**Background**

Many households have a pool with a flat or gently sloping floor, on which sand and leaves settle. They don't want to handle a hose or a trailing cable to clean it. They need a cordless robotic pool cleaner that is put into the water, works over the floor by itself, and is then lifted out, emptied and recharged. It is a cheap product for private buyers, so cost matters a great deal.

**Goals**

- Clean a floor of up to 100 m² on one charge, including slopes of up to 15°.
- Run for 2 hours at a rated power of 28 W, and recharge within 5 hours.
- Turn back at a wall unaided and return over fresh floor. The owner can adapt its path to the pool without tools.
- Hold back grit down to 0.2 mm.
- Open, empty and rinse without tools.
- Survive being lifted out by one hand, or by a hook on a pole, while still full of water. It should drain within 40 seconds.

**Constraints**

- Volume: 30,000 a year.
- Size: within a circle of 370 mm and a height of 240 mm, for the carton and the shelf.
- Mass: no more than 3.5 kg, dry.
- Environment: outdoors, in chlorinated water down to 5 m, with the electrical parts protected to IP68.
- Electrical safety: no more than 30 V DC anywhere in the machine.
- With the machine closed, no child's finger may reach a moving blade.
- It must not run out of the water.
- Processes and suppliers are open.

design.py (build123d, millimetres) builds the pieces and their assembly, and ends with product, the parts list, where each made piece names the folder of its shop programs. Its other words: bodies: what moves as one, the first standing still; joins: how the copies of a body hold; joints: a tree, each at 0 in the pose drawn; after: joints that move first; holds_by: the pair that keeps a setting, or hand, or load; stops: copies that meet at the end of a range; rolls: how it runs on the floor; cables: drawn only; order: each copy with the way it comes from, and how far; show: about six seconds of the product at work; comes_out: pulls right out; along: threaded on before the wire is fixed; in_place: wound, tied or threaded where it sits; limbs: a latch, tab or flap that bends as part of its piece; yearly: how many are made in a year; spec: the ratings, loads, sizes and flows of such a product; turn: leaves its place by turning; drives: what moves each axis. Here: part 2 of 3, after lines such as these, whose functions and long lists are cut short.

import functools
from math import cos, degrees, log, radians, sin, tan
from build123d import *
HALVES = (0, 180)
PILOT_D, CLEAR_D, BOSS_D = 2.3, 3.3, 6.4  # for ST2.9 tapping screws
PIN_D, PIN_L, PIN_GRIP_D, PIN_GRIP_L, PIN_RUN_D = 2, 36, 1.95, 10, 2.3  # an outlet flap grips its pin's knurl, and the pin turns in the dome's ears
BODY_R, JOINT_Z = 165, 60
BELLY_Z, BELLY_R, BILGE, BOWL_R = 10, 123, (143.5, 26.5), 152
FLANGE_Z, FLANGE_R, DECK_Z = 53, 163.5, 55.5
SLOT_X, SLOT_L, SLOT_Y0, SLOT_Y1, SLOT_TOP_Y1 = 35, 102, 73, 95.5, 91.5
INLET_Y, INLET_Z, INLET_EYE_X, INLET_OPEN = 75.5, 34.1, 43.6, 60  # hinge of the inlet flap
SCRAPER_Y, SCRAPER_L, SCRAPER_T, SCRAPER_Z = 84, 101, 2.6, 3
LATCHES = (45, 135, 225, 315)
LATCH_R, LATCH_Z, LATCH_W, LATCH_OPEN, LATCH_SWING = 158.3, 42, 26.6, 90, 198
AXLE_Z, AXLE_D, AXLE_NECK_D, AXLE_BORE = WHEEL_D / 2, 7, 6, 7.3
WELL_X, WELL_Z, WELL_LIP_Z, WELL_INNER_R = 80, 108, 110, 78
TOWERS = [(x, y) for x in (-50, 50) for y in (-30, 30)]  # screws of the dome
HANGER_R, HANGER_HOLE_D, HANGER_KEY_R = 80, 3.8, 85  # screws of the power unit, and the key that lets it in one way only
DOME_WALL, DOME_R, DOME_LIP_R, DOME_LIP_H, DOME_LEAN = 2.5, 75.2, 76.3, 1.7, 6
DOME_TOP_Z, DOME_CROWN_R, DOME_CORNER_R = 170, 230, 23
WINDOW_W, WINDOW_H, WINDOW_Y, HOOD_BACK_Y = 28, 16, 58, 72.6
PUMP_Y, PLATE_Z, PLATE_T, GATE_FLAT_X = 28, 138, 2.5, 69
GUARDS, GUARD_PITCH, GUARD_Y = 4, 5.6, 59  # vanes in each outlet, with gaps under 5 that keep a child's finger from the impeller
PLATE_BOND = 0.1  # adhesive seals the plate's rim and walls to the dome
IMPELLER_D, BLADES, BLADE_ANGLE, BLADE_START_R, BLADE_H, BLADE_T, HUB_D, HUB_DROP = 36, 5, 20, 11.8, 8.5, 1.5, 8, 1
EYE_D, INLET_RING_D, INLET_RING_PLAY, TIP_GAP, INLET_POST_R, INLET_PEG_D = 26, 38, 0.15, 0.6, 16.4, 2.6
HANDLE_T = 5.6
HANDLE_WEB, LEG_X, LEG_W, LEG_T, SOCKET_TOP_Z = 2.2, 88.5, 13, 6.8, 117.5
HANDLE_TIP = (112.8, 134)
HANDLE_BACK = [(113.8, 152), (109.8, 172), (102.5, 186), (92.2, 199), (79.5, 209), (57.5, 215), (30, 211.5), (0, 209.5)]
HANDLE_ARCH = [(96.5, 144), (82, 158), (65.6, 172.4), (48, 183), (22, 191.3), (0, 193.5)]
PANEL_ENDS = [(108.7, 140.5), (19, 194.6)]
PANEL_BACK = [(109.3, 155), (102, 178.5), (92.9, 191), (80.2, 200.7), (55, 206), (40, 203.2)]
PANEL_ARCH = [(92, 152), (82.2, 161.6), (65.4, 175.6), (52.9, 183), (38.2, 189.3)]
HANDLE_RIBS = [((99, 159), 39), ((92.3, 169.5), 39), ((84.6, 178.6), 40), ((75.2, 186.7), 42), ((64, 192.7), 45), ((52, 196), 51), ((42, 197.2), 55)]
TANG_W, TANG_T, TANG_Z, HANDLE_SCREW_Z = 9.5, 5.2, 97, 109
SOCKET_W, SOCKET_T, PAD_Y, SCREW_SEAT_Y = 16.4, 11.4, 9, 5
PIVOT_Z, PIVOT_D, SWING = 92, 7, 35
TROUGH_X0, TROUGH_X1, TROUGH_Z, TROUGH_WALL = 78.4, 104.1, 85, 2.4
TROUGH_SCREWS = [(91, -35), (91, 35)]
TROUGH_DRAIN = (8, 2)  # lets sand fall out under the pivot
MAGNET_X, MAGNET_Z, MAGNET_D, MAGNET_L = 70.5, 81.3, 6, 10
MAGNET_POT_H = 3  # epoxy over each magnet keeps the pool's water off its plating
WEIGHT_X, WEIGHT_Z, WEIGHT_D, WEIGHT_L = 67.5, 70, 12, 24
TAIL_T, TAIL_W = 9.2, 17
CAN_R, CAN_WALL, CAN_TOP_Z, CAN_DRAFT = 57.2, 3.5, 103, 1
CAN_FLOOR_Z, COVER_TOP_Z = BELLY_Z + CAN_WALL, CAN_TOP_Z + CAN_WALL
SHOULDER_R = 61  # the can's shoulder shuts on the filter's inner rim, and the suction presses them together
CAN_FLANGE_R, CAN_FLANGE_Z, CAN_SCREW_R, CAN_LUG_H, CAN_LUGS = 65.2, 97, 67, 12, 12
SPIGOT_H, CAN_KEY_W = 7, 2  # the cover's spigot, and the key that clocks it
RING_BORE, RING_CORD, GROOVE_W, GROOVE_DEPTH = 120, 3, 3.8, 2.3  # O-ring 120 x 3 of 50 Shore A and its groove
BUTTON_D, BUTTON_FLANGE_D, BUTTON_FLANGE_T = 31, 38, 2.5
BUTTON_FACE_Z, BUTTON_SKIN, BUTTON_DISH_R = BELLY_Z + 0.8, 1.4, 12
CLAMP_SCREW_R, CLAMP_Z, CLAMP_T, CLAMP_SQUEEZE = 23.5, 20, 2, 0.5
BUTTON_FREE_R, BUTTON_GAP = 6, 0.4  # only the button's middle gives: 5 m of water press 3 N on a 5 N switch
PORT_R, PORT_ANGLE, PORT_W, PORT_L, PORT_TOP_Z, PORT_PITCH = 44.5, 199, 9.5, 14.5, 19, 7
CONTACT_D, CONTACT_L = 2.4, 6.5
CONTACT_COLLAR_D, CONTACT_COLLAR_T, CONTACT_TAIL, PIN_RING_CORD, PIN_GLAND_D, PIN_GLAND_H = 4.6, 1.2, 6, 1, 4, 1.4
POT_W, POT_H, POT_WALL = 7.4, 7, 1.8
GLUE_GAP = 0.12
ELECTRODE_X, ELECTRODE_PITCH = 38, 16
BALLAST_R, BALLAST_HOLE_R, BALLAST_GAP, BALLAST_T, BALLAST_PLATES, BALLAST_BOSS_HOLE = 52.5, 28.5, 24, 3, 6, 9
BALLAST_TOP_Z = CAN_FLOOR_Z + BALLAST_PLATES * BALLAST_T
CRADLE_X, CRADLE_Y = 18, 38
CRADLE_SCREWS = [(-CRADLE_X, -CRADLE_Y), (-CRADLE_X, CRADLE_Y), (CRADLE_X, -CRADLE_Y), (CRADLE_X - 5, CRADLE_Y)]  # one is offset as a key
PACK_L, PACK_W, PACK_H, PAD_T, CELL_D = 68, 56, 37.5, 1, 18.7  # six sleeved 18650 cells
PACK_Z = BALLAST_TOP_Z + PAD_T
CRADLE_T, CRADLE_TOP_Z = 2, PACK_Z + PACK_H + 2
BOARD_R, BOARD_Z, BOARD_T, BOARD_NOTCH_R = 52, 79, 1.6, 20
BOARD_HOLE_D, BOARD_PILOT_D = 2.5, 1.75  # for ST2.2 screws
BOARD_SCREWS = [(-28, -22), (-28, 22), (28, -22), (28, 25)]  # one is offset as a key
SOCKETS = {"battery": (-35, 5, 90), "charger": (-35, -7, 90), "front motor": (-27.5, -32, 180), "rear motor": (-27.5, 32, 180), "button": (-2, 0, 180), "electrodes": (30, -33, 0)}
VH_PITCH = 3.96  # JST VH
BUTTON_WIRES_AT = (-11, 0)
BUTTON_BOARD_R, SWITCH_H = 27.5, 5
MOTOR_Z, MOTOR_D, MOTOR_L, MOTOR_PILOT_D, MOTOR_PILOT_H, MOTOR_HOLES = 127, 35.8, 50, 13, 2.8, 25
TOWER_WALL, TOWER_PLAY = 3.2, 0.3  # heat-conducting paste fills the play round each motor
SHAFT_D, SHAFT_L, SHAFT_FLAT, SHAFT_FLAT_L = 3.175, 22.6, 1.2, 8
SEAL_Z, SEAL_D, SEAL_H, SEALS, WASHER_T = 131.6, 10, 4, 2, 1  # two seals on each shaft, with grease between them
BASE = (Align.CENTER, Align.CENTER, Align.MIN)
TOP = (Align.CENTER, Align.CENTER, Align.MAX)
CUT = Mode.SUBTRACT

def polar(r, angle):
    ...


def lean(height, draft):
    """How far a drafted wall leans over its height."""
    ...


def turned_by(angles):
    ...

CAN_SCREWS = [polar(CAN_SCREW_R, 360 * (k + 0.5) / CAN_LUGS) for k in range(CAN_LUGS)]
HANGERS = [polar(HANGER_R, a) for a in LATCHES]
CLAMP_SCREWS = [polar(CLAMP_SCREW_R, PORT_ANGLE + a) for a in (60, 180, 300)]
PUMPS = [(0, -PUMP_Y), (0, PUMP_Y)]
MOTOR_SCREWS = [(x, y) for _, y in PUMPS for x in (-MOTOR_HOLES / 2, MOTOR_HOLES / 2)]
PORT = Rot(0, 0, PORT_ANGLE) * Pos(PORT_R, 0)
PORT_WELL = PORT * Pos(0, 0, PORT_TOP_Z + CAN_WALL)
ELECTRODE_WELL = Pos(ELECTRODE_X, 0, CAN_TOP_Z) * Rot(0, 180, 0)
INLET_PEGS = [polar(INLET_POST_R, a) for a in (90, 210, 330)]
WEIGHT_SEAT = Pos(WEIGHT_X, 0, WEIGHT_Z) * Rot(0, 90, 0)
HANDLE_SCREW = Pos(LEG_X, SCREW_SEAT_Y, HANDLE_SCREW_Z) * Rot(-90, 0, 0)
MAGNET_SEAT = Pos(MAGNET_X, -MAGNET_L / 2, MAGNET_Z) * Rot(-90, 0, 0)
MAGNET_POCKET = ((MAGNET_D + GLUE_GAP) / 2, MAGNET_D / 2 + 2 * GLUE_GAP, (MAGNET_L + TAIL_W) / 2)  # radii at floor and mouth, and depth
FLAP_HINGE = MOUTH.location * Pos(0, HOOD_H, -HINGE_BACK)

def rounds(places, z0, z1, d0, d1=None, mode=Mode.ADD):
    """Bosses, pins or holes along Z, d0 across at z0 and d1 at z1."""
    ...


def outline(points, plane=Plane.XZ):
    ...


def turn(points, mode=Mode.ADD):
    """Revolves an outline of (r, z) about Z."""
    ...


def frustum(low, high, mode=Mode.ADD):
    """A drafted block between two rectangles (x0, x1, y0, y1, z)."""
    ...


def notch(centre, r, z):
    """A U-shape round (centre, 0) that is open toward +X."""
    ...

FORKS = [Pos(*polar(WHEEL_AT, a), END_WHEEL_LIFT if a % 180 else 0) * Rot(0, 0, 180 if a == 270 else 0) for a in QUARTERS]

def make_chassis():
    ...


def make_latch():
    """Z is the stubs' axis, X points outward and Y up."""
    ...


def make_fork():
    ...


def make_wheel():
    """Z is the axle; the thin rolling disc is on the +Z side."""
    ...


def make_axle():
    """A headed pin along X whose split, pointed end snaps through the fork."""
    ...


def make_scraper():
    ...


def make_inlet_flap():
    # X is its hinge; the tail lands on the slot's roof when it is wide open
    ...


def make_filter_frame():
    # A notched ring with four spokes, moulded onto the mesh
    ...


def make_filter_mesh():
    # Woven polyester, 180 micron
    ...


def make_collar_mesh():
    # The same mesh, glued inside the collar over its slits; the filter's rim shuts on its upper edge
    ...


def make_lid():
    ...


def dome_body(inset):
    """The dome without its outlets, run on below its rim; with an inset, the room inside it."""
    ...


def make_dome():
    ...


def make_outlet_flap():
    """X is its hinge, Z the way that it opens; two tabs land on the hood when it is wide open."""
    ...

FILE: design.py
def make_handle():
    collar_z, depth = SOCKET_TOP_Z + 2.4, (HANDLE_T - HANDLE_WEB) / 2
    inner, outer = LEG_X - LEG_W / 2, LEG_X + LEG_W / 2
    with BuildSketch() as fin:
        with BuildLine():
            for half in ([HANDLE_TIP, *HANDLE_BACK], [HANDLE_TIP, *HANDLE_ARCH]):
                Spline(*half, *[(-x, z) for x, z in half[-2::-1]])
        make_face()
        fillet(fin.vertices().group_by(Axis.Y)[0], 2.2)
    with BuildSketch() as panel:
        with BuildLine():
            Spline(PANEL_ENDS[0], *PANEL_BACK, PANEL_ENDS[1])
            Spline(PANEL_ENDS[0], *PANEL_ARCH, PANEL_ENDS[1])
        make_face()
        fillet(panel.vertices(), 0.6)
        for at, angle in HANDLE_RIBS:
            with Locations(at):
                Rectangle(50, 1.6, rotation=angle, mode=CUT)
        # Cells in the legs
        for z in (collar_z + 1.5, collar_z + 10.5):
            with Locations((LEG_X, z)):
                RectangleRounded(LEG_W - 3.4, 7.5, 0.5, align=(Align.CENTER, Align.MIN))
        Polygon((inner + 1.7, collar_z + 19.5), (outer - 1.2, collar_z + 19.5), (outer - 0.8, collar_z + 23.5), (inner + 1.7, collar_z + 33.5), align=None)
        with Locations((LEG_X, TANG_Z + 1.5)):
            RectangleRounded(TANG_W - 3.4, 7.5, 0.5, align=(Align.CENTER, Align.MIN))
        mirror(about=Plane.YZ)
    with BuildPart() as leg:
        extrude(outline([(inner, collar_z), (outer, collar_z), (outer + 0.2, collar_z + 14), (outer + 1.8, collar_z + 26), (inner, collar_z + 40)]), LEG_T / 2, both=True)
        frustum((0, BODY_R, -LEG_T / 2, LEG_T / 2, collar_z), (0, BODY_R, 0.1 - HANDLE_T / 2, HANDLE_T / 2 - 0.1, collar_z + 40), Mode.INTERSECT)
        with Locations((LEG_X, 0, SOCKET_TOP_Z)):
            Box(LEG_W + 2.4, LEG_T + 0.4, collar_z - SOCKET_TOP_Z, align=BASE)
            Box(TANG_W, TANG_T, SOCKET_TOP_Z - TANG_Z, align=TOP)
        chamfer(leg.edges().group_by(Axis.Z)[0], 0.8)
        with Locations((LEG_X, 0, HANDLE_SCREW_Z)):
            Cylinder(PILOT_D / 2, LEG_T, rotation=(90, 0, 0), mode=CUT)
    with BuildPart() as part:
        extrude(Plane.XZ * fin.sketch, HANDLE_T / 2, both=True)
        fillet([e for f in part.faces().filter_by(Axis.Y) for e in f.edges()], 1.2)
        with turned_by(HALVES):
            add(leg.part)
        for side in (-1, 1):
            extrude(Plane.XZ.offset(side * HANDLE_WEB / 2) * panel.sketch, depth + 1, dir=(0, -side, 0), mode=CUT)
        # A round dimple in each leg's top cell
        with turned_by(HALVES), Locations(*[(s * (LEG_X - 1.5), -HANDLE_WEB / 2, collar_z + 23.5) for s in (-1, 1)]):
            Cylinder(1.8, 0.6, rotation=(90, 0, 0), mode=CUT)
    return part.part


def make_socket():
    """Takes a leg of the handle and swings with it; its tail carries a magnet past the Hall sensor, and the weight that rights the fin."""
    x0, x1, half = LEG_X - SOCKET_W / 2, LEG_X + SOCKET_W / 2, SOCKET_T / 2
    with BuildPart() as part:
        with BuildSketch(Plane.XY.offset(PIVOT_Z)), Locations((LEG_X, 0)):
            RectangleRounded(SOCKET_W + 0.4, SOCKET_T + 0.4, 2)
        extrude(amount=SOCKET_TOP_Z - PIVOT_Z, taper=0.6)
        # Pads for the screw; they are also the stops
        with BuildSketch(Plane.XZ):
            with BuildLine():
                arch = ThreePointArc((LEG_X - 4.4, HANDLE_SCREW_Z), (LEG_X, HANDLE_SCREW_Z + 4.4), (LEG_X + 4.4, HANDLE_SCREW_Z))
                Polyline(arch @ 1, (LEG_X + 4.6, PIVOT_Z), (LEG_X - 4.6, PIVOT_Z), arch @ 0)
            make_face()
        pads = extrude(amount=PAD_Y, both=True, mode=Mode.PRIVATE)
        with BuildPart(mode=Mode.PRIVATE) as drafted:
            frustum((x0, x1, -PAD_Y, PAD_Y, PIVOT_Z), (x0, x1, 0.22 - PAD_Y, PAD_Y - 0.22, HANDLE_SCREW_Z + 5))
        add(pads & drafted.part)
        # Pivot with its two shoulders, and the tail
        r = PIVOT_D / 2
        revolve(outline([(MAGNET_X + 3, PIVOT_Z), (MAGNET_X + 3, PIVOT_Z + r), (TROUGH_X0 + 0.5, PIVOT_Z + r), (TROUGH_X0 + 0.7, PIVOT_Z + r + 1), (TROUGH_X1 - 0.7, PIVOT_Z + r + 1), (TROUGH_X1 - 0.5, PIVOT_Z + r),
                         (TROUGH_X1 + 3, PIVOT_Z + r), (TROUGH_X1 + 3.5, PIVOT_Z + r - 0.6), (TROUGH_X1 + 3.5, PIVOT_Z)]), Axis((0, 0, PIVOT_Z), (1, 0, 0)))
        a, b = TAIL_T / 2, TAIL_W / 2
        with BuildPart(mode=Mode.PRIVATE) as tail:
            with BuildSketch(Plane.YZ.offset(MAGNET_X)):
                with BuildLine():
                    eye = ThreePointArc((0.4 - b, WEIGHT_Z), (0, WEIGHT_Z + 0.4 - b), (b - 0.4, WEIGHT_Z))
                    Polyline(eye @ 1, (b, PIVOT_Z), (-b, PIVOT_Z), eye @ 0)
                make_face()
            extrude(amount=a, both=True)
            frustum((MAGNET_X - a, MAGNET_X + a, -b - 1, b + 1, PIVOT_Z), (MAGNET_X - a + 0.3, MAGNET_X + a - 0.3, -b - 1, b + 1, WEIGHT_Z - b), Mode.INTERSECT)
            frustum((MAGNET_X - a, MAGNET_X + a, -b, b, PIVOT_Z), (MAGNET_X - a + 0.2, MAGNET_X + a - 0.2, 0.2 - b, b - 0.2, PIVOT_Z + r + 0.5))
        add(tail.part)
        frustum((MAGNET_X - 2.4, MAGNET_X + 2.4, 2.2 - b, b - 2.2, MAGNET_Z + a + 0.3), (MAGNET_X - 2.6, MAGNET_X + 2.6, 2 - b, b - 2, PIVOT_Z + r + 0.5), CUT)
        with Locations(MAGNET_SEAT):
            Cone(*MAGNET_POCKET, align=BASE, mode=CUT)
        with Locations(WEIGHT_SEAT):
            Cone((WEIGHT_D + GLUE_GAP) / 2, WEIGHT_D / 2 + 1.2 * GLUE_GAP, MAGNET_X + a - WEIGHT_X, align=BASE, mode=CUT)
        frustum((MAGNET_X, TROUGH_X0 - 2.8, -1.5, 1.5, PIVOT_Z - 1.5), (MAGNET_X, TROUGH_X0 - 2.7, -1.6, 1.6, PIVOT_Z + r + 0.5), CUT)
        frustum((TROUGH_X0 + 1, TROUGH_X1 - 1, -1.7, 1.7, PIVOT_Z - 5), (TROUGH_X0 + 1.2, TROUGH_X1 - 1.2, -1.5, 1.5, PIVOT_Z + 1.5), CUT)
        for side in (-1, 1):
            frustum((LEG_X - 2.6, LEG_X + 2.6, *sorted((side * 4.9, side * 7.2)), PIVOT_Z), (LEG_X - 2.4, LEG_X + 2.4, *sorted((side * 5.1, side * 6.9)), HANDLE_SCREW_Z - 5), CUT)
        w, t = TANG_W / 2, TANG_T / 2
        frustum((LEG_X - w - 0.1, LEG_X + w + 0.1, -t - 0.1, t + 0.1, TANG_Z - 0.5), (LEG_X - w - 0.3, LEG_X + w + 0.3, -t - 0.3, t + 0.3, SOCKET_TOP_Z), CUT)
        with Locations(HANDLE_SCREW):
            Cylinder(3, 4, align=BASE, mode=CUT)
            Cylinder(CLEAR_D / 2, SCREW_SEAT_Y, align=TOP, mode=CUT)
            Cylinder(PILOT_D / 2, SCREW_SEAT_Y + PAD_Y, align=TOP, mode=CUT)
    return part.part


@functools.cache
def trough_body(grow, top):
    """The room in a trough, or with grow its outside: the sloping ends stop the socket."""
    def reach(z):
        return (z - PIVOT_Z) * tan(radians(SWING)) + (PAD_Y + grow) / cos(radians(SWING))
    low = TROUGH_Z - grow
    with BuildPart() as part:
        frustum((TROUGH_X0 - grow + 0.3, TROUGH_X1 + grow - 0.3, -reach(low), reach(low), low), (TROUGH_X0 - grow, TROUGH_X1 + grow, -reach(top), reach(top), top))
    return part.part


@functools.cache
def trough_notch():
    half = PIVOT_D / 2 + 0.2
    with BuildPart() as part:
        with BuildSketch(Plane.YZ.offset(TROUGH_X0 - 8)):
            with BuildLine():
                seat = ThreePointArc((-half, PIVOT_Z), (0, PIVOT_Z - half), (half, PIVOT_Z))
                Polyline(seat @ 1, (half + 0.9, WELL_Z), (-half - 0.9, WELL_Z), seat @ 0)
            make_face()
        extrude(amount=TROUGH_X1 - TROUGH_X0 + 11.9)
    return part.part


def make_trough():
    """Carries a socket's pivot and shuts the handle's well, so that hardly any water gets past the filter."""
    with BuildPart() as part:
        add(trough_body(TROUGH_WALL, WELL_Z))
        with BuildSketch(Plane.XY.offset(WELL_Z)):
            with Locations((TROUGH_SCREWS[0][0] - 0.5, 0)):
                RectangleRounded(39, 60, 5)
                SlotCenterToCenter(2 * TROUGH_SCREWS[1][1], 12, rotation=90)
            with Locations(*TROUGH_SCREWS):
                Circle(CLEAR_D / 2, mode=CUT)
            # Lets the socket's tail through
            with Locations((MAGNET_X, 0)):
                Rectangle(TAIL_T + 0.8, TAIL_W + 1.4, mode=CUT)
        extrude(amount=-TROUGH_WALL)
        add(trough_body(0, WELL_Z), mode=CUT)
        add(trough_notch(), mode=CUT)
        with Locations(((TROUGH_X0 + TROUGH_X1) / 2, 0, TROUGH_Z)):
            Box(*TROUGH_DRAIN, TROUGH_WALL, align=TOP, mode=CUT)
    return part.part


# ---------------------------------------------------------------- pumps

@functools.cache
def volute(grow, z):
    """The chamber of the rear pump: a spiral from the cutwater round to the outlet."""
    def at(r, angle):
        x, y = polar(r + grow, angle)
        return x, y + PUMP_Y
    side = WINDOW_W / 2 + 1
    with BuildSketch(Plane.XY.offset(z)) as sketch:
        with BuildLine():
            start = at(22, 105 + 5.5 * grow)
            ThreePointArc(start, at(24, 180), at(26.6, 270))
            ThreePointArc(at(26.6, 270), at(28.3, 330), at(30, 30))
            Polyline(at(30, 30), (side - 3.5 + 1.1 * grow, DOME_R), (-side - 3 - 1.1 * grow, DOME_R), start)
        make_face()
    return sketch.sketch


def make_pump_plate():
    """The floor of both pumps, with their volutes up to the dome."""
    floor = PLATE_Z + PLATE_T
    with BuildPart() as part:
        rounds([(0, 0)], PLATE_Z, floor, 2 * DOME_R)
        with turned_by(HALVES):
            add(loft([volute(2.2, floor), volute(1.85, DOME_TOP_Z)], ruled=True, mode=Mode.PRIVATE))
        with turned_by(HALVES):
            add(loft([volute(0, floor), volute(0.35, DOME_TOP_Z)], ruled=True, mode=Mode.PRIVATE), mode=CUT)
        frustum((-10, 10, -1.3, 1.3, floor), (-9.7, 9.7, -1.3, 1.3, DOME_TOP_Z))
        with turned_by(HALVES):
            for k in range(GUARDS):
                x = (k - (GUARDS - 1) / 2) * GUARD_PITCH
                frustum((x - 0.8, x + 0.8, GUARD_Y, DOME_R, floor), (x - 0.5, x + 0.5, GUARD_Y + 0.4, DOME_R, DOME_TOP_Z))
        add(dome_body(DOME_WALL + PLATE_BOND), mode=Mode.INTERSECT)
        # A flat keeps the gate's scar off the dome
        frustum((GATE_FLAT_X, DOME_R, -20, 20, PLATE_Z), (GATE_FLAT_X - 0.1, DOME_R, -20, 20, floor), CUT)
        hole = INLET_RING_D + 2 * INLET_RING_PLAY
        rounds(PUMPS, PLATE_Z, floor, hole, mode=CUT)
        rounds(PUMPS, PLATE_Z, PLATE_Z + 0.7, hole + 1.4, hole, CUT)
        rounds(TOWERS, PLATE_Z, floor, CLEAR_D, mode=CUT)
    return part.part


IMPELLER_Z = PLATE_Z + PLATE_T + TIP_GAP
SHAFT_END = MOTOR_Z + SHAFT_L - IMPELLER_Z
DISC_TOP = BLADE_H + 2


def blade_point(r):
    """A blade's middle line, which crosses every circle at BLADE_ANGLE."""
    return polar(r, -degrees(log(r / BLADE_START_R) / tan(radians(BLADE_ANGLE))))


def make_impeller():
    """Backward-curved blades under a disc; the hub takes the motor shaft's flat and roofs the upper seal against grit."""
    rim, hub = IMPELLER_D / 2, HUB_D / 2
    with BuildPart() as blade:
        with BuildSketch(Plane.XY.offset(BLADE_H)):
            SlotArc(Edge.make_three_point_arc(*[blade_point(r) for r in (BLADE_START_R, 14, rim - BLADE_T / 2 - 0.05)]), BLADE_T)
        extrude(amount=-BLADE_H, taper=0.7)
    with BuildPart() as part:
        turn([(0, -HUB_DROP), (hub - 0.1, -HUB_DROP), (hub, BLADE_H - 1.5), (hub + 1.5, BLADE_H), (rim, BLADE_H), (rim, DISC_TOP), (0, DISC_TOP)])
        with PolarLocations(0, BLADES):
            add(blade.part)
        with BuildPart(mode=Mode.PRIVATE) as bore:
            rounds([(0, 0)], -HUB_DROP, SHAFT_END, SHAFT_D + 0.06)
            with Locations((SHAFT_FLAT + 0.03, 0, SHAFT_END)):
                Box(2, 4, SHAFT_FLAT_L - 0.5, align=(Align.MIN, Align.CENTER, Align.MAX), mode=CUT)
        add(bore.part, mode=CUT)
        rounds([(0, 0)], -HUB_DROP, 0.6 - HUB_DROP, SHAFT_D + 0.9, SHAFT_D + 0.06, CUT)
        rounds([(0, 0)], SHAFT_END, DISC_TOP, 1.8, mode=CUT)
    return part.part


def make_inlet_ring():
    """The floor under an impeller's blades, with a bell mouth; three pegs are cemented into posts on the motor's tower."""
    eye, rim = EYE_D / 2, INLET_RING_D / 2
    with BuildPart() as part:
        with BuildSketch(Plane.XZ) as section:
            Polygon((eye, 0), (rim, 0), (rim, PLATE_T - 0.5), (rim - 0.4, PLATE_T), (eye, PLATE_T), align=None)
            fillet(section.vertices().group_by(Axis.Y)[0].sort_by(Axis.X)[0], 1.6)
        revolve(axis=Axis.Z)
        rounds(INLET_PEGS, -4, 0, INLET_PEG_D - 0.1, INLET_PEG_D)
        chamfer(part.edges().group_by(Axis.Z)[0], 0.3)
    return part.part


# ---------------------------------------------------------------- power unit

def can_r(z):
    """The can's outside: it steps out at the shoulder."""
    return CAN_R + lean(z - BELLY_Z, CAN_DRAFT) if z <= JOINT_Z else SHOULDER_R + lean(z - JOINT_Z, 0.55)


GROOVE_R = (RING_BORE + RING_CORD) / 2
CAN_BORE_R = can_r(CAN_TOP_Z) - CAN_WALL
TOWER_TOP_Z = MOTOR_Z + TOWER_WALL
SEAL_TOP_Z = SEAL_Z + SEALS * SEAL_H


def port_recess(grow, top):
    with BuildPart() as part:
        with BuildSketch(Plane.XY.offset(BELLY_Z)), Locations(PORT):
            RectangleRounded(PORT_W + 2 * grow, PORT_L + 2 * grow, 1 + grow)
        extrude(amount=top - BELLY_Z, taper=1)
        if not grow:
            # One rib lets the charging plug in one way only
            with Locations(PORT * Pos(PORT_W / 2, 0, BELLY_Z)):
                Cone(1.3, 1.45, top - BELLY_Z, align=BASE, mode=CUT)
    return part.part


def pot_room(pitch, height, grow=0, taper=-1):
    """The room in a potting well round two pins, or with grow its outside."""
    with BuildPart() as part:
        with BuildSketch():
            SlotCenterToCenter(pitch, POT_W + 2 * grow, rotation=90)
        extrude(amount=height, taper=taper)
    return part.part


def pin_pair(pitch):
    return [(0, y) for y in (-pitch / 2, pitch / 2)]


def potting_well(place, pitch):
    # Two holes through the wall, each with its O-ring's gland, and a well round them
    with BuildPart(mode=Mode.PRIVATE) as holes:
        add(pot_room(pitch, POT_H))
        rounds(pin_pair(pitch), -PIN_GLAND_H, 0, PIN_GLAND_D)
        rounds(pin_pair(pitch), -CAN_WALL, 0, CONTACT_D + 0.1)
    return place * pot_room(pitch, POT_H, POT_WALL, 1), place * holes.part

def make_can():
    g0, g1, groove_z = GROOVE_R - GROOVE_W / 2, GROOVE_R + GROOVE_W / 2, CAN_TOP_Z - GROOVE_DEPTH
    lug_z, ledge_z = CAN_TOP_Z - CAN_LUG_H, JOINT_Z + CAN_WALL
    well, well_holes = potting_well(PORT_WELL, PORT_PITCH)
    with BuildPart() as part:
        turn([(0, BELLY_Z), (CAN_R - 0.8, BELLY_Z), (CAN_R, BELLY_Z + 0.8), (can_r(JOINT_Z), JOINT_Z), (SHOULDER_R, JOINT_Z), (can_r(CAN_FLANGE_Z), CAN_FLANGE_Z),
              (CAN_FLANGE_R - 0.15, CAN_FLANGE_Z + 1), (CAN_FLANGE_R, CAN_TOP_Z), (g1, CAN_TOP_Z), (g1 - 0.05, groove_z), (g0 + 0.05, groove_z), (g0, CAN_TOP_Z), (CAN_BORE_R, CAN_TOP_Z),
              (can_r(ledge_z) - CAN_WALL, ledge_z + 1), (can_r(JOINT_Z) - CAN_WALL, JOINT_Z + 1), (CAN_R - CAN_WALL, CAN_FLOOR_Z + 1), (CAN_R - CAN_WALL - 1, CAN_FLOOR_Z), (0, CAN_FLOOR_Z)])
        # Screw lugs round the flange, each tied to the wall by a web and a gusset
        rounds(CAN_SCREWS, lug_z, CAN_TOP_Z, BOSS_D + 0.2, BOSS_D + 0.5)
        with BuildPart(mode=Mode.PRIVATE) as web:
            frustum((SHOULDER_R, CAN_SCREW_R - 1.6, -1.5, 1.5, lug_z), (SHOULDER_R, CAN_SCREW_R - 1.6, -1.6, 1.6, CAN_FLANGE_Z + 2))
            frustum((SHOULDER_R - 0.5, SHOULDER_R + 0.6, -0.9, 0.9, lug_z - 14), (SHOULDER_R - 0.5, CAN_SCREW_R - 1.8, -1.1, 1.1, lug_z))
        with PolarLocations(0, CAN_LUGS, 180 / CAN_LUGS):
            add(web.part)
        rounds(CAN_SCREWS, lug_z, CAN_TOP_Z, PILOT_D - 0.1, PILOT_D + 0.12, CUT)
        # Key for the cover
        frustum((CAN_BORE_R - 3, CAN_BORE_R + 1, -CAN_KEY_W / 2 - 0.35, CAN_KEY_W / 2 + 0.35, JOINT_Z + 1), (CAN_BORE_R - 2, CAN_BORE_R + 1, -CAN_KEY_W / 2, CAN_KEY_W / 2, CAN_TOP_Z - 3))
        # Button
        rounds([(0, 0)], BELLY_Z, CAN_FLOOR_Z, BUTTON_D + 0.5, BUTTON_D + 0.3, CUT)
        rounds(CLAMP_SCREWS, CAN_FLOOR_Z, CLAMP_Z, BOSS_D + 0.2, BOSS_D)
        rounds(CLAMP_SCREWS, CAN_FLOOR_Z, CLAMP_Z, PILOT_D, mode=CUT)
        # Charging port
        add(port_recess(2.4, PORT_TOP_Z + CAN_WALL))
        add(well)
        add(port_recess(0, PORT_TOP_Z), mode=CUT)
        add(well_holes, mode=CUT)
        # Posts through the ballast for the cradle's screws
        rounds(CRADLE_SCREWS, CAN_FLOOR_Z, BALLAST_TOP_Z - 1, BOSS_D + 0.6, BOSS_D + 0.2)
        rounds(CRADLE_SCREWS, CAN_FLOOR_Z + 1, BALLAST_TOP_Z - 1, PILOT_D - 0.3, PILOT_D + 0.02, CUT)
    return part.part


def motor_towers(grow):
    """The rooms for the motors in the cover, or with grow their outsides."""
    with BuildPart() as part:
        rounds(PUMPS, CAN_TOP_Z, MOTOR_Z + grow, MOTOR_D + TOWER_PLAY + 0.5 + 2 * grow, MOTOR_D + TOWER_PLAY + 2 * grow)
    return part.part


def make_cover():
    # Shuts the can, carries both motors with their seals and inlet rings, and hangs under the lid
    pilot_r, spigot_z = CAN_BORE_R - 0.25, CAN_TOP_Z - SPIGOT_H
    tower_y = PUMP_Y + MOTOR_D / 2 + 1.5
    posts = [(s * x, s * (PUMP_Y + y)) for s in (-1, 1) for x, y in INLET_PEGS]
    well, well_holes = potting_well(ELECTRODE_WELL, ELECTRODE_PITCH)
    with BuildPart() as part:
        rounds([(0, 0)], CAN_TOP_Z, COVER_TOP_Z, 2 * CAN_FLANGE_R, 2 * CAN_FLANGE_R - 0.15)
        for r, length, width, count, first in ((CAN_SCREW_R, 8, 10, CAN_LUGS, 180 / CAN_LUGS), (HANGER_R, 20, 14, len(HANGERS), LATCHES[0])):
            with BuildPart(mode=Mode.PRIVATE) as tab:
                with BuildSketch(Plane.XY.offset(CAN_TOP_Z)):
                    SlotCenterToCenter(length, width)
                extrude(amount=CAN_WALL, taper=1)
            with PolarLocations(r - length / 2, count, first):
                add(tab.part)
        rounds(CAN_SCREWS, CAN_TOP_Z, COVER_TOP_Z, CLEAR_D, mode=CUT)
        rounds(HANGERS, CAN_TOP_Z, COVER_TOP_Z, HANGER_HOLE_D, mode=CUT)
        with Locations((0, 0, CAN_TOP_Z)), PolarLocations(HANGER_KEY_R + 2, 1, LATCHES[0]):
            Box(5.4, 3, CAN_WALL, align=BASE, mode=CUT)
        turn([(pilot_r - 2.7, CAN_TOP_Z), (pilot_r, CAN_TOP_Z), (pilot_r - 0.1, spigot_z + 0.6), (pilot_r - 0.6, spigot_z), (pilot_r - 2.5, spigot_z)])
        frustum((pilot_r - 4, pilot_r + 1, -CAN_KEY_W / 2 - 0.6, CAN_KEY_W / 2 + 0.6, spigot_z), (pilot_r - 4, pilot_r + 1, -CAN_KEY_W / 2 - 0.3, CAN_KEY_W / 2 + 0.3, CAN_TOP_Z - 2.5), CUT)
        # Ribs against the water's pressure and out past the hangers' screws
        with BuildPart(mode=Mode.PRIVATE) as rib:
            for y in (-5.3, 5.3):
                frustum((PUMP_Y - 8, HANGER_R + 2, y - 1.1, y + 1.1, COVER_TOP_Z), (PUMP_Y - 7.8, HANGER_R - 3, y - 0.9, y + 0.9, COVER_TOP_Z + 7))
        with turned_by(LATCHES):
            add(rib.part)
        # A deep web ties the towers to each other and to the rim, so that the water can't tilt them
        frustum((-1.4, 1.4, 1 - CAN_FLANGE_R, CAN_FLANGE_R - 1, COVER_TOP_Z), (-1.1, 1.1, -tower_y, tower_y, TOWER_TOP_Z - 0.5))
        frustum((1 - CAN_FLANGE_R, CAN_FLANGE_R - 1, -1.3, 1.3, COVER_TOP_Z), (-30, 30, -1.1, 1.1, COVER_TOP_Z + 14))
        add(motor_towers(TOWER_WALL))
        rounds(PUMPS, MOTOR_Z, SEAL_Z + 0.6, MOTOR_PILOT_D + 4.2, MOTOR_PILOT_D + 3.9)
        rounds(PUMPS, SEAL_Z, SEAL_TOP_Z, SEAL_D + 4.4, SEAL_D + 3.8)
        rounds(posts, TOWER_TOP_Z, PLATE_Z, INLET_PEG_D + 3, INLET_PEG_D + 2.6)
        add(well)
        add(motor_towers(0), mode=CUT)
        rounds(PUMPS, MOTOR_Z, MOTOR_Z + MOTOR_PILOT_H + 0.2, MOTOR_PILOT_D + 0.2, MOTOR_PILOT_D + 0.1, CUT)
        rounds(PUMPS, MOTOR_Z, SEAL_Z, 5, mode=CUT)
        rounds(PUMPS, SEAL_Z, SEAL_TOP_Z, SEAL_D - 0.35, SEAL_D - 0.2, CUT)
        rounds(PUMPS, SEAL_TOP_Z - 0.5, SEAL_TOP_Z, SEAL_D - 0.25, SEAL_D + 0.7, CUT)
        rounds(posts, TOWER_TOP_Z, PLATE_Z, INLET_PEG_D - 0.06, INLET_PEG_D + GLUE_GAP, CUT)
        rounds(MOTOR_SCREWS, MOTOR_Z, SEAL_Z, CLEAR_D, mode=CUT)
        add(well_holes, mode=CUT)
    return part.part


def make_button():
    """Silicone cap with a sealing flange, a dished face with a ring to find it by, and a plunger inside; the lamp shines through it."""
    r, face, tip = BUTTON_D / 2, BUTTON_FACE_Z, CLAMP_Z + CLAMP_T - SWITCH_H - BUTTON_GAP
    with BuildPart() as part:
        turn([(0, face), (4.6, face), (4.9, face - 0.5), (6, face - 0.5), (6.3, face), (BUTTON_DISH_R - 0.5, face), (BUTTON_DISH_R, BELLY_Z), (r - 0.4, BELLY_Z), (r, BELLY_Z + 0.4),
              (r, CAN_FLOOR_Z), (BUTTON_FLANGE_D / 2, CAN_FLOOR_Z),
              (BUTTON_FLANGE_D / 2, CAN_FLOOR_Z + BUTTON_FLANGE_T), (r - 1.5, CAN_FLOOR_Z + BUTTON_FLANGE_T), (r - 1.6, face + BUTTON_SKIN), (2.6, face + BUTTON_SKIN), (2.2, tip), (0, tip)])
    return part.part


def make_button_clamp():
    # Its bead squeezes the button's flange, its cup backs the button against the water, and it carries the switch's board
    cup, foot = BUTTON_FACE_Z + BUTTON_SKIN, CAN_FLOOR_Z + BUTTON_FLANGE_T
    with BuildPart() as part:
        turn([(BUTTON_FREE_R, cup), (13.5, cup), (13.7, foot), (16.3, foot), (16.5, foot - CLAMP_SQUEEZE), (17.7, foot - CLAMP_SQUEEZE), (17.9, foot), (18.4, foot), (18.6, CLAMP_Z),
              (BUTTON_BOARD_R, CLAMP_Z), (BUTTON_BOARD_R, CLAMP_Z + CLAMP_T), (16.5, CLAMP_Z + CLAMP_T), (16.4, foot + CLAMP_T), (11.8, foot + CLAMP_T), (11.6, cup + CLAMP_T), (BUTTON_FREE_R + 0.1, cup + CLAMP_T)])
        rounds(CLAMP_SCREWS, CLAMP_Z, CLAMP_Z + CLAMP_T, CLEAR_D, mode=CUT)
    return part.part


CONTACT_TIP = -CAN_WALL - CONTACT_L
CONTACT_SECTION = [(0, CONTACT_TIP), (CONTACT_D / 2 - 0.3, CONTACT_TIP), (CONTACT_D / 2, CONTACT_TIP + 0.6), (CONTACT_D / 2, 0), (CONTACT_COLLAR_D / 2, 0),
                   (CONTACT_COLLAR_D / 2, CONTACT_COLLAR_T), (CONTACT_D / 2, CONTACT_COLLAR_T), (CONTACT_D / 2, CONTACT_TAIL), (0, CONTACT_TAIL)]


def make_contact():
    """Charging pin and water electrode: its collar lies on the inside of the wall at z = 0, and takes the plug's pull."""
    with BuildPart() as part:
        turn(CONTACT_SECTION)
    return part.part


def make_ballast():
    # An open ring round the button; the gap takes the charging port and the leads
    with BuildPart() as part:
        with BuildSketch() as ring:
            Circle(BALLAST_R)
            Circle(BALLAST_HOLE_R, mode=CUT)
            with Locations(PORT):
                Rectangle(BALLAST_R, BALLAST_GAP, mode=CUT)
            fillet([v for v in ring.vertices() if abs(v.Y) > 1e-6], 2)
            with Locations(*CRADLE_SCREWS):
                Circle(BALLAST_BOSS_HOLE / 2, mode=CUT)
        extrude(amount=BALLAST_T)
    return part.part


def cradle_body(grow, low):
    """The room for the pack under the cradle, or with grow its outside."""
    x, y = PACK_L / 2 + 0.3 + grow, PACK_W / 2 + 0.3 + grow
    top = CRADLE_TOP_Z - CRADLE_T + grow
    spread = lean(top - low, 1)
    with BuildPart() as part:
        frustum((-x - spread, x + spread, -y - spread, y + spread, low), (-x, x, -y, y, top))
    return part.part


def make_cradle():
    # A hood that holds the pack and the ballast down, shields the cells from the motors' heat and carries the board
    with BuildPart() as part:
        add(cradle_body(CRADLE_T, BALLAST_TOP_Z))
        with BuildSketch(Plane.XY.offset(BALLAST_TOP_Z)):
            RectangleRounded(2 * CRADLE_X + 10, 2 * CRADLE_Y + 10, 5)
            with Locations(*CRADLE_SCREWS):
                Circle(CLEAR_D / 2, mode=CUT)
        extrude(amount=CRADLE_T + 0.5)
        add(cradle_body(0, BALLAST_TOP_Z), mode=CUT)
        rounds(BOARD_SCREWS, CRADLE_TOP_Z, BOARD_Z, 5.4, 5.2)
        # Blind, so that no screw can reach the cells
        rounds(BOARD_SCREWS, CRADLE_TOP_Z - 0.7, BOARD_Z, BOARD_PILOT_D, mode=CUT)
        add(cradle_windows(), mode=CUT)
    return part.part


def cradle_windows():
    """An opening in one end for the leads of the pack, the port and the button."""
    with BuildPart() as part:
        frustum((-PACK_L, 3 - PACK_L / 2, -25, 14, BALLAST_TOP_Z), (-PACK_L, 3 - PACK_L / 2, -21, 10, CRADLE_TOP_Z - 14))
    return part.part


@functools.cache
def main_board_outline():
    with BuildSketch() as sketch:
        Circle(BOARD_R)
        with turned_by((90, 270)):
            add(notch(PUMP_Y, BOARD_NOTCH_R, 0), mode=CUT)
        with Locations((-BOARD_R, 0)):
            RectangleRounded(22, 26, 3, mode=CUT)
        fillet([v for v in sketch.vertices() if abs(Vector(v).length - BOARD_R) < 0.01 and abs(v.Y) > 1], 2)
    return sketch.sketch


def make_main_board():
    # Notched for the two motors, and at one side for the leads from below
    with BuildPart() as part:
        extrude(main_board_outline(), BOARD_T)
        rounds(BOARD_SCREWS, 0, BOARD_T, BOARD_HOLE_D, mode=CUT)
        # Each shrouded JST VH socket has a locating peg
        for name, count in (("battery", 3), ("front motor", 2), ("rear motor", 2)):
            x, y, angle = SOCKETS[name]
            with Locations(Pos(x, y) * Rot(0, 0, angle)):
                rounds([(-(count - 1) * VH_PITCH / 2 - 1.5, 3.4)], 0, BOARD_T, 1.45, mode=CUT)
    return part.part


BUTTON_BOARD_HOLES = [(x, -y) for x, y in CLAMP_SCREWS]


def make_button_board():
    # It lies face down over the button. Two bare gold tracks on its back, along the rim, sense a leak before the water reaches the pack
    with BuildPart() as part:
        rounds([(0, 0)], 0, BOARD_T, 2 * BUTTON_BOARD_R)
        rounds(BUTTON_BOARD_HOLES, 0, BOARD_T, 3.2, mode=CUT)
    return part.part


def make_pack_pad():
    # Foam between the ballast and the pack, which squeezes it to PAD_T
    with BuildPart() as part:
        with BuildSketch():
            RectangleRounded(PACK_L, PACK_W, 4)
        extrude(amount=1.5)
    return part.part


# ---------------------------------------------------------------- bought parts

def make_pack():
    with BuildPart() as part:
        with BuildSketch(Plane.YZ), Locations((0, PACK_H / 2)):
            RectangleRounded(PACK_W, PACK_H, CELL_D / 2)
        extrude(amount=PACK_L / 2, both=True)
    return part.part


def make_motor():
    with BuildPart() as part:
        r = MOTOR_D / 2
        turn([(0, -MOTOR_L - 3.5), (6, -MOTOR_L - 3.5), (6.5, -MOTOR_L), (r, -MOTOR_L), (r, -1), (r - 1, 0), (MOTOR_PILOT_D / 2, 0), (MOTOR_PILOT_D / 2, MOTOR_PILOT_H - 0.4), (MOTOR_PILOT_D / 2 - 0.4, MOTOR_PILOT_H), (0, MOTOR_PILOT_H)])
        rounds([(0, 0)], -MOTOR_L - 1, MOTOR_PILOT_H, SHAFT_D + 0.04, mode=CUT)
        rounds([(0, 0)], -40, -7, 24, mode=CUT)
        rounds([(x, 0) for x in (-MOTOR_HOLES / 2, MOTOR_HOLES / 2)], -5.5, 0, 3, mode=CUT)
        with Locations(*[(x, 0, -MOTOR_L) for x in (-13, 13)]):
            Box(0.5, 4, 3.5, align=TOP)
    return part.part


def make_rotor():
    with BuildPart() as part:
        rounds([(0, 0)], -MOTOR_L - 0.9, SHAFT_L, SHAFT_D)
        # The end's chamfer and the flat's ramp lead the seals' lips on
        chamfer(part.edges().group_by(Axis.Z)[-1], 0.35)
        rounds([(0, 0)], -39.9, -7.1, 23)
        foot = SHAFT_L - SHAFT_FLAT_L
        extrude(outline([(SHAFT_FLAT, SHAFT_L), (SHAFT_FLAT, foot), (SHAFT_FLAT + 0.6, foot - 1.5), (SHAFT_FLAT + 0.6, SHAFT_L)]), SHAFT_D, both=True, mode=CUT)
        rounds([(0, 0)], SHAFT_L - 5, SHAFT_L, 1.6, mode=CUT)
    return part.part


def make_shaft_seal():
    with BuildPart() as part:
        turn([(SHAFT_D / 2 + 0.6, 0), (SEAL_D / 2, 0), (SEAL_D / 2, SEAL_H), (SEAL_D / 2 - 1, SEAL_H), (SEAL_D / 2 - 1, 1.2), (2.7, 1.2), (2.5, 3.4), (SHAFT_D / 2 - 0.1, 3.2), (SHAFT_D / 2 - 0.1, 2.4)])
    return part.part


def make_o_ring():
    with BuildPart() as part:
        Torus(GROOVE_R, RING_CORD / 2)
    return part.part


def make_pin_o_ring():
    with BuildPart() as part:
        Torus((CONTACT_D + PIN_RING_CORD) / 2, PIN_RING_CORD / 2)
    return part.part


def potting(pitch):
    with BuildPart() as part:
        add(pot_room(pitch, CONTACT_TAIL))
        rounds(pin_pair(pitch), 0, CONTACT_COLLAR_T, CONTACT_COLLAR_D, mode=CUT)
        rounds(pin_pair(pitch), 0, CONTACT_TAIL, CONTACT_D, mode=CUT)
    return part.part


def make_port_potting():
    return potting(PORT_PITCH)


def make_electrode_potting():
    return potting(ELECTRODE_PITCH)


def make_magnet_potting():
    with BuildPart() as part:
        Cone(*MAGNET_POCKET, align=BASE)
        rounds([(0, 0)], MAGNET_L, MAGNET_L + MAGNET_POT_H, 2 * MAGNET_D, mode=Mode.INTERSECT)
    return part.part


def make_fin_weight():
    with BuildPart() as part:
        Cylinder(WEIGHT_D / 2, WEIGHT_L, align=BASE)
        chamfer(part.edges().filter_by(GeomType.CIRCLE), 0.5)
    return part.part


def make_sealing_washer():
    with BuildPart() as part:
        turn([(1.5, 0), (3.75, 0), (3.75, WASHER_T), (1.5, WASHER_T)])
    return part.part


def pan_screw(d, length, head_d, head_h, point):
    with BuildPart() as part:
        turn([(0, -length), (point[0], -length), (d / 2, point[1] - length), (d / 2, 0), (head_d / 2, 0), (head_d / 2, 0.55 * head_h), (0.32 * head_d, head_h), (0, head_h)])
        with Locations((0, 0, head_h)), turned_by((0, 90)):
            Box(0.5 * head_d, 0.12 * head_d, 0.5 * head_h, align=TOP, mode=CUT)
    return part.part


def make_screw():
    return pan_screw(2.9, 9.5, 5.5, 2.4, (0.3, 2.3))


def make_long_screw():
    return pan_screw(2.9, 13, 5.5, 2.4, (0.3, 2.3))


def make_board_screw():
    return pan_screw(2.2, 6.5, 4.2, 1.8, (0.2, 1.75))


def make_motor_screw():
    return pan_screw(3, 8, 5.6, 2.4, (1.15, 0.35))


def make_impeller_screw():
    return pan_screw(1.6, 5, 3.2, 1.3, (0.6, 0.2))


def make_hinge_pin():
    with BuildPart() as part:
        Cylinder(PIN_D / 2, PIN_L)
        chamfer(part.edges().filter_by(GeomType.CIRCLE), 0.2)
    return part.part


def make_magnet():
    with BuildPart() as part:
        Cylinder(MAGNET_D / 2, MAGNET_L, align=BASE)
        chamfer(part.edges().filter_by(GeomType.CIRCLE), 0.2)
    return part.part


def make_tact_switch():
    with BuildPart() as part:
        Box(6, 6, 3.5, align=BASE)
        rounds([(0, 0)], 3.5, SWITCH_H, 3.5)
    return part.part


def make_desiccant():
    with BuildPart() as part:
        Box(6, 32, 24, align=(Align.MIN, Align.CENTER, Align.CENTER))
        fillet(part.edges().filter_by(Axis.Y).group_by(Axis.X)[-1], 3)
    return part.part


# ---------------------------------------------------------------- places

HOME = Location()
BOTH = [Rot(0, 0, a) for a in HALVES]
UPWARD = Rot(180, 0, 0)  # a screw or pin that is driven from below
AXLES = [fork * Pos(0, 0, AXLE_Z) for fork in FORKS]
LATCH_HINGES = [Rot(0, 0, a) * Pos(LATCH_R, 0, LATCH_Z) * Rot(90, 0, 0) for a in LATCHES]
INLET_HINGES = [side * Pos(SLOT_X, INLET_Y, INLET_Z) for side in BOTH]
FLAP_HINGES = [side * FLAP_HINGE for side in BOTH]
BUTTON_BOARD_Z = CLAMP_Z + CLAMP_T + BOARD_T
PIN_SEATS = [well * Pos(x, y) for well, pitch in ((PORT_WELL, PORT_PITCH), (ELECTRODE_WELL, ELECTRODE_PITCH)) for x, y in pin_pair(pitch)]


def placed(points, z, way=HOME):
    return [Pos(x, y, z) * way for x, y in points]


if __name__ == "__main__":
    fork, wheel, axle, latch, hinge_pin = make_fork(), make_wheel(), make_axle(), make_latch(), make_hinge_pin()
    scraper, inlet_flap, outlet_flap = make_scraper(), make_inlet_flap(), make_outlet_flap()
    socket, trough, magnet, magnet_potting, fin_weight = make_socket(), make_trough(), make_magnet(), make_magnet_potting(), make_fin_weight()
    motor, rotor, shaft_seal, impeller, inlet_ring = make_motor(), make_rotor(), make_shaft_seal(), make_impeller(), make_inlet_ring()
    contact, pin_o_ring, ballast, sealing_washer = make_contact(), make_pin_o_ring(), make_ballast(), make_sealing_washer()
    screw, long_screw, board_screw = make_screw(), make_long_screw(), make_board_screw()
    motor_screw, impeller_screw = make_motor_screw(), make_impeller_screw()
    assembly = Compound(children=[
        HOME * make_chassis(),  # Chassis-1
        *[place * fork for place in FORKS],  # Fork
        *[place * Rot(0, 90, 0) * wheel for place in AXLES],  # Wheel
        *[place * axle for place in AXLES],  # Axle
        *[place * latch for place in LATCH_HINGES],  # Latch
        *[side * Pos(SLOT_X, SCRAPER_Y) * scraper for side in BOTH],  # Scraper
        *[place * inlet_flap for place in INLET_HINGES],  # Inlet flap
        Pos(0, 0, DECK_Z) * make_filter_frame(),  # Filter frame-1
        Pos(0, 0, DECK_Z) * make_filter_mesh(),  # Filter mesh-1
        HOME * make_collar_mesh(),  # Collar mesh-1
        HOME * make_lid(),  # Lid-1
        HOME * make_dome(),  # Dome-1
        HOME * make_pump_plate(),  # Pump plate-1
        *[place * long_screw for place in placed(TOWERS, PLATE_Z - 2.5, UPWARD)],  # Long screw
        *[place * outlet_flap for place in FLAP_HINGES],  # Outlet flap
        *[place * Rot(0, 90, 0) * hinge_pin for place in FLAP_HINGES],  # Hinge pin
        HOME * make_handle(),  # Handle-1
        *[side * socket for side in BOTH],  # Handle socket
        *[side * MAGNET_SEAT * magnet for side in BOTH],  # Magnet
        *[side * MAGNET_SEAT * magnet_potting for side in BOTH],  # Magnet potting
        *[side * WEIGHT_SEAT * fin_weight for side in BOTH],  # Fin weight
        *[side * trough for side in BOTH],  # Pivot trough
        *[side * place * screw for side in BOTH for place in placed(TROUGH_SCREWS, WELL_Z - TROUGH_WALL, UPWARD)],  # Screw
        HOME * make_can(),  # Can-1
        HOME * make_cover(),  # Can cover-1
        Pos(0, 0, CAN_TOP_Z - GROOVE_DEPTH / 2) * make_o_ring(),  # Cover O-ring-1
        *[place * long_screw for place in placed(CAN_SCREWS, COVER_TOP_Z)],  # Long screw
        *[place * screw for place in placed(HANGERS, CAN_TOP_Z, UPWARD)],  # Screw
        *[place * motor for place in placed(PUMPS, MOTOR_Z)],  # Pump motor
        *[place * rotor for place in placed(PUMPS, MOTOR_Z)],  # Pump rotor
        *[place * shaft_seal for k in range(SEALS) for place in placed(PUMPS, SEAL_Z + k * SEAL_H)],  # Shaft seal
        *[place * sealing_washer for place in placed(MOTOR_SCREWS, TOWER_TOP_Z)],  # Sealing washer
        *[place * motor_screw for place in placed(MOTOR_SCREWS, TOWER_TOP_Z + WASHER_T)],  # Motor screw
        *[place * impeller for place in placed(PUMPS, IMPELLER_Z)],  # Impeller
        *[side * Pos(0, PUMP_Y, PLATE_Z) * inlet_ring for side in BOTH],  # Inlet ring
        *[place * impeller_screw for place in placed(PUMPS, IMPELLER_Z + DISC_TOP)],  # Impeller screw
        *[place * contact for place in PIN_SEATS],  # Contact pin
        *[place * Pos(0, 0, -PIN_GLAND_H / 2) * pin_o_ring for place in PIN_SEATS],  # Pin O-ring
        PORT_WELL * make_port_potting(),  # Port potting-1
        ELECTRODE_WELL * make_electrode_potting(),  # Electrode potting-1
        HOME * make_button(),  # Button membrane-1
        HOME * make_button_clamp(),  # Button clamp-1
        Pos(0, 0, BUTTON_BOARD_Z) * UPWARD * make_button_board(),  # Button board-1
        Pos(0, 0, CLAMP_Z + CLAMP_T) * UPWARD * make_tact_switch(),  # Tact switch-1
        *[place * screw for place in placed(CLAMP_SCREWS, BUTTON_BOARD_Z)],  # Screw
        *[Pos(0, 0, CAN_FLOOR_Z + k * BALLAST_T) * ballast for k in range(BALLAST_PLATES)],  # Ballast plate
        Pos(0, 0, BALLAST_TOP_Z) * make_pack_pad(),  # Foam pad-1
        Pos(0, 0, PACK_Z) * make_pack(),  # Battery pack-1
        HOME * make_cradle(),  # Battery cradle-1
        *[place * screw for place in placed(CRADLE_SCREWS, BALLAST_TOP_Z + CRADLE_T + 0.5)],  # Screw
        *[side * HANDLE_SCREW * screw for side in BOTH],  # Screw
        Pos(PACK_L / 2 + 0.3 + CRADLE_T, 0, CRADLE_TOP_Z) * Rot(0, -1, 0) * Pos(0, 0, -23) * make_desiccant(),  # Desiccant-1
        Pos(0, 0, BOARD_Z) * make_main_board(),  # Main board-1
        *[place * board_screw for place in placed(BOARD_SCREWS, BOARD_Z + BOARD_T)],  # Board screw
    ])


def copies(name, first, last=None):
    return [f"{name}-{k}" for k in range(first, (last or first) + 1)]


def spot(place):
    return [round(v, 3) for v in place.position]


def way(place, direction):
    return [round(v, 5) for v in (place * Pos(*direction)).position - place.position]


def made(folder, material, finish, **more):
    return {"folder": folder, "material": material, "finish": finish, **more}


def hinge(name, on, place, axis, **more):
    return {"name": name, "type": "hinge", "on": on, "moves": name, "at": spot(place), "axis": way(place, axis), **more}


def put(names, direction, travel):
    return {"put": names if isinstance(names, list) else [names], "from": list(direction), "travel": travel}


X, Y, Z, UP, DOWN = (1, 0, 0), (0, 1, 0), (0, 0, 1), (0, 0, 1), (0, 0, -1)
BLACK, WHITE = "#1a1a1b plastic", "#f2f2f2 plastic"
STAINLESS = {"material": "stainless steel 316", "finish": "stainless steel"}
MOTOR = "brushed DC motor 545, 12 V 28 W, 4500 rpm, 0.04 N m, with suppression capacitors and thermal cut-out"
EPOXY = {"bought": "two-part epoxy potting compound", "material": "epoxy", "finish": "black plastic"}
WHEELS = ["right wheel", "rear wheel", "left wheel", "front wheel"]
ENDS = ["front", "rear"]
END_FORKS = {"rear fork": 2, "front fork": 4}
WHEEL_CARRIERS = ["chassis", "rear fork", "chassis", "front fork"]
LATCHES_OPEN = {f"latch {k}": LATCH_OPEN for k in range(1, 5)}

POWER_UNIT = ["Can-1", "Can cover-1", "Cover O-ring-1", "Button membrane-1", "Button clamp-1", "Button board-1", "Tact switch-1", "Foam pad-1", "Battery pack-1",
              "Battery cradle-1", "Desiccant-1", "Main board-1", *copies("Pump motor", 1, 2), *copies("Shaft seal", 1, 4), *copies("Sealing washer", 1, 4),
              *copies("Inlet ring", 1, 2), *copies("Pin O-ring", 1, 4), "Port potting-1", "Electrode potting-1",
              *copies("Motor screw", 1, 4), *copies("Contact pin", 1, 4), *copies("Ballast plate", 1, BALLAST_PLATES), *copies("Board screw", 1, 4)]

# The leads all stay inside the power unit
RED, BLACK_LEAD, BLUE, YELLOW = "red plastic", "black plastic", "blue plastic", "yellow plastic"
BOARD_TOP_Z = BOARD_Z + BOARD_T
WEST = (-1, 0, 0)


def lead(d, finish, *points):
    return {"d": d, "finish": finish, "through": [["lid", [round(v, 2) for v in at], list(along)] for at, along in points]}


def pins(name, pitch, count):
    x, y, angle = SOCKETS[name]
    return [(x + u, y + v) for u, v in (polar((k - (count - 1) / 2) * pitch, angle) for k in range(count))]


def into(x, y, height):
    """Straight down through a socket of this height to its pad."""
    return [((x, y, BOARD_TOP_Z + height), DOWN), ((x, y, BOARD_TOP_Z), DOWN)]


def battery_lead(finish, x, y):
    return lead(2, finish, ((-PACK_L / 2, y, 50), WEST), ((-48, y, 64), UP), ((-48, y, 92), UP), ((-41.5, y, 98.5), X), *into(x, y, 11.4))


def charging_lead(finish, contact, x, y):
    return lead(1.6, finish, ((*contact, PORT_TOP_Z + CAN_WALL + CONTACT_TAIL), UP), ((-46, y, 72), UP), ((-46, y, 89), UP), ((-40.5, y, 94.5), X), *into(x, y, 8.4))


def button_lead(finish, k, x, y):
    u, v = BUTTON_WIRES_AT[0], 4.2 * k
    lane = 1.4 * k
    return lead(1.2, finish, ((u, v, BUTTON_BOARD_Z), UP), ((u - 5, v, 28.6), WEST), ((-34, lane - 4.6, 28.6), WEST), ((-40, lane - 4.6, 34.6), UP), ((-43.5, lane, 72), UP),
                ((-43.5, lane, 88), UP), ((-37.5, lane, 94), X), ((x - 6, lane, 94), X), *into(x, y, 7))

def pump_leads(end, s):
    """Taped to the motor above the board, and long enough to be plugged in with the cover held well clear; the spare length lies in a loop along the wall."""
    def along_wall(r, angle, z, sense):
        (x, y), (u, v) = polar(r, angle), polar(sense, angle + 90)
        return (x, s * y, z), (round(u, 2), round(s * v, 2), 0)

    def loop(r, x, y):
        u, v = polar(r, 50)
        return [along_wall(r, 57, 85, -1), ((u, s * v, 91), UP), along_wall(r, 57, 97, 1), along_wall(r, 95, 97, 1),
                ((x + 1.5, y + 6 * s, 98), (-0.3, -s, 0)), *into(x, y, 11.4)]

    (x1, y), (x2, _) = pins(f"{end} motor", VH_PITCH, 2)
    z, out = MOTOR_Z - MOTOR_L - 1.6, (0, s, 0)
    return [lead(1.6, RED, ((13, s * (PUMP_Y + 2), z), out), ((13, s * 40, z), out), ((17, s * 47.5, 82), (0.7, 0, 0.7)), *loop(50.5, x1, y)),
            lead(1.6, BLACK_LEAD, ((-13, s * (PUMP_Y + 2), z), out), ((-13, s * 41, z), out), along_wall(52.5, 88, 84, -1), *loop(52.5, x2, y))]


def electrode_lead(electrode, z, x, y):
    """With a loop, so that the cover lifts far enough to reach the plugs."""
    u, v = electrode
    back = (0, -1, 0)
    return lead(1.2, YELLOW, ((u, v, CAN_TOP_Z - CONTACT_TAIL), DOWN), ((u, v + 6.5, z), Y), ((u, 27, z), Y), ((u - 6, 33, z), WEST), ((u - 12, 27, z), back),
                ((u - 12, -12, z), back), ((x, y + 5.5, z), back), *into(x, y, z - 5 - BOARD_TOP_Z))


product = {
    "name": "Cordless robotic pool cleaner, jet-driven, underwater",
    "yearly": 30000,
    "pieces": {
        "Chassis": made("chassis", "ABS", BLACK),
        "Fork": made("fork", "ABS", BLACK),
        "Wheel": made("wheel", "acetal (POM)", BLACK),
        "Axle": made("axle", "PP", BLACK),
        "Latch": made("latch", "acetal (POM)", BLACK),
        "Scraper": made("scraper", "TPU", BLACK),
        "Inlet flap": made("inlet_flap", "TPU", BLACK, flexible=True),
        "Filter frame": made("filter_frame", "ABS", WHITE),
        "Filter mesh": made("filter_mesh", "fabric", "#c9d2d8 fabric"),
        "Collar mesh": made("collar_mesh", "fabric", "#c9d2d8 fabric"),
        "Lid": made("lid", "ABS", WHITE),
        "Dome": made("dome", "ABS", "#0c0c0d plastic"),
        "Pump plate": made("pump_plate", "ABS", BLACK),
        "Outlet flap": made("outlet_flap", "ABS", BLACK),
        "Handle": made("handle", "PP", BLACK),
        "Handle socket": made("socket", "ABS", BLACK),
        "Pivot trough": made("trough", "ABS", BLACK),
        "Can": made("can", "ABS", WHITE),
        "Can cover": made("cover", "ABS", WHITE),
        "Impeller": made("impeller", "PP-GF30", BLACK),
        "Inlet ring": made("inlet_ring", "ABS", BLACK),
        "Contact pin": made("contact", "phosphor bronze", "gold"),
        "Button membrane": made("button", "silicone", "#d8383c rubber"),
        "Button clamp": made("button_clamp", "ABS", WHITE),
        "Button board": made("button_board", "FR4", "green"),
        "Ballast plate": made("ballast", "mild steel S235", "zinc steel"),
        "Foam pad": made("pack_pad", "foam", "black foam"),
        "Battery cradle": made("cradle", "ABS", BLACK),
        "Main board": made("main_board", "FR4", "green"),
        "Battery pack": {"bought": "Li-ion battery pack 3S2P 18650, 11.1 V 7 Ah 78 Wh, with protection board and thermistor", "finish": "blue plastic", "grams": 315},
        "Pump motor": {"bought": MOTOR, "finish": "zinc steel", "grams": 125,
                       "threads": [{"male": False, "d": 3, "pitch": 0.5, "from": [x, 0, 0], "to": [x, 0, -5.5]} for x in (-MOTOR_HOLES / 2, MOTOR_HOLES / 2)]},
        # The motor is ordered with a flat and a tapped end on its shaft
        "Pump rotor": {"bought": MOTOR, **STAINLESS, "grams": 60,
                       "threads": [{"male": False, "d": 1.6, "pitch": 0.35, "from": [0, 0, SHAFT_L], "to": [0, 0, SHAFT_L - 5]}]},
        "Shaft seal": {"bought": "radial lip seal 3.175 x 10 x 4, rubber-cased, greased", "material": "rubber FKM", "finish": "brown rubber", "grams": 0.4},
        "Cover O-ring": {"bought": f"ORING {RING_BORE}x{RING_CORD}", "material": "rubber EPDM", "finish": "black rubber"},
        "Pin O-ring": {"bought": f"ORING {CONTACT_D}x{PIN_RING_CORD}", "material": "rubber EPDM", "finish": "black rubber"},
        "Port potting": {**EPOXY, "grams": 0.6},
        "Electrode potting": {**EPOXY, "grams": 1.1},
        "Magnet potting": {**EPOXY, "grams": 0.1},
        "Sealing washer": {"bought": "bonded sealing washer M3, stainless and EPDM", **STAINLESS, "grams": 0.2},
        "Tact switch": {"bought": "tact switch 6 x 6 x 5, 5 N, 12 V 50 mA", "finish": "black plastic", "grams": 0.3},
        "Desiccant": {"bought": "self-adhesive silica gel sachet 3 g", "finish": "white plastic", "grams": 3},
        "Magnet": {"bought": f"MAGNET {MAGNET_D}x{MAGNET_L}"},
        "Fin weight": {"bought": f"ISO2338 {WEIGHT_D}x{WEIGHT_L}", **STAINLESS},
        "Hinge pin": {"bought": f"solid hinge pin {PIN_D} x {PIN_L}, knurled in the middle", **STAINLESS, "grams": 0.9},
        "Screw": {"bought": "TAPPING 2.9x9.5", **STAINLESS},
        "Long screw": {"bought": "TAPPING 2.9x13", **STAINLESS},
        "Board screw": {"bought": "TAPPING 2.2x6.5", **STAINLESS},
        # Both machine screws come with a thread-locking patch; the motor's are driven to 0.25 N m, 11 MPa under their washers
        "Motor screw": {"bought": "ISO7045 M3x8", **STAINLESS},
        "Impeller screw": {"bought": "ISO7045 M1.6x5", **STAINLESS},
    },
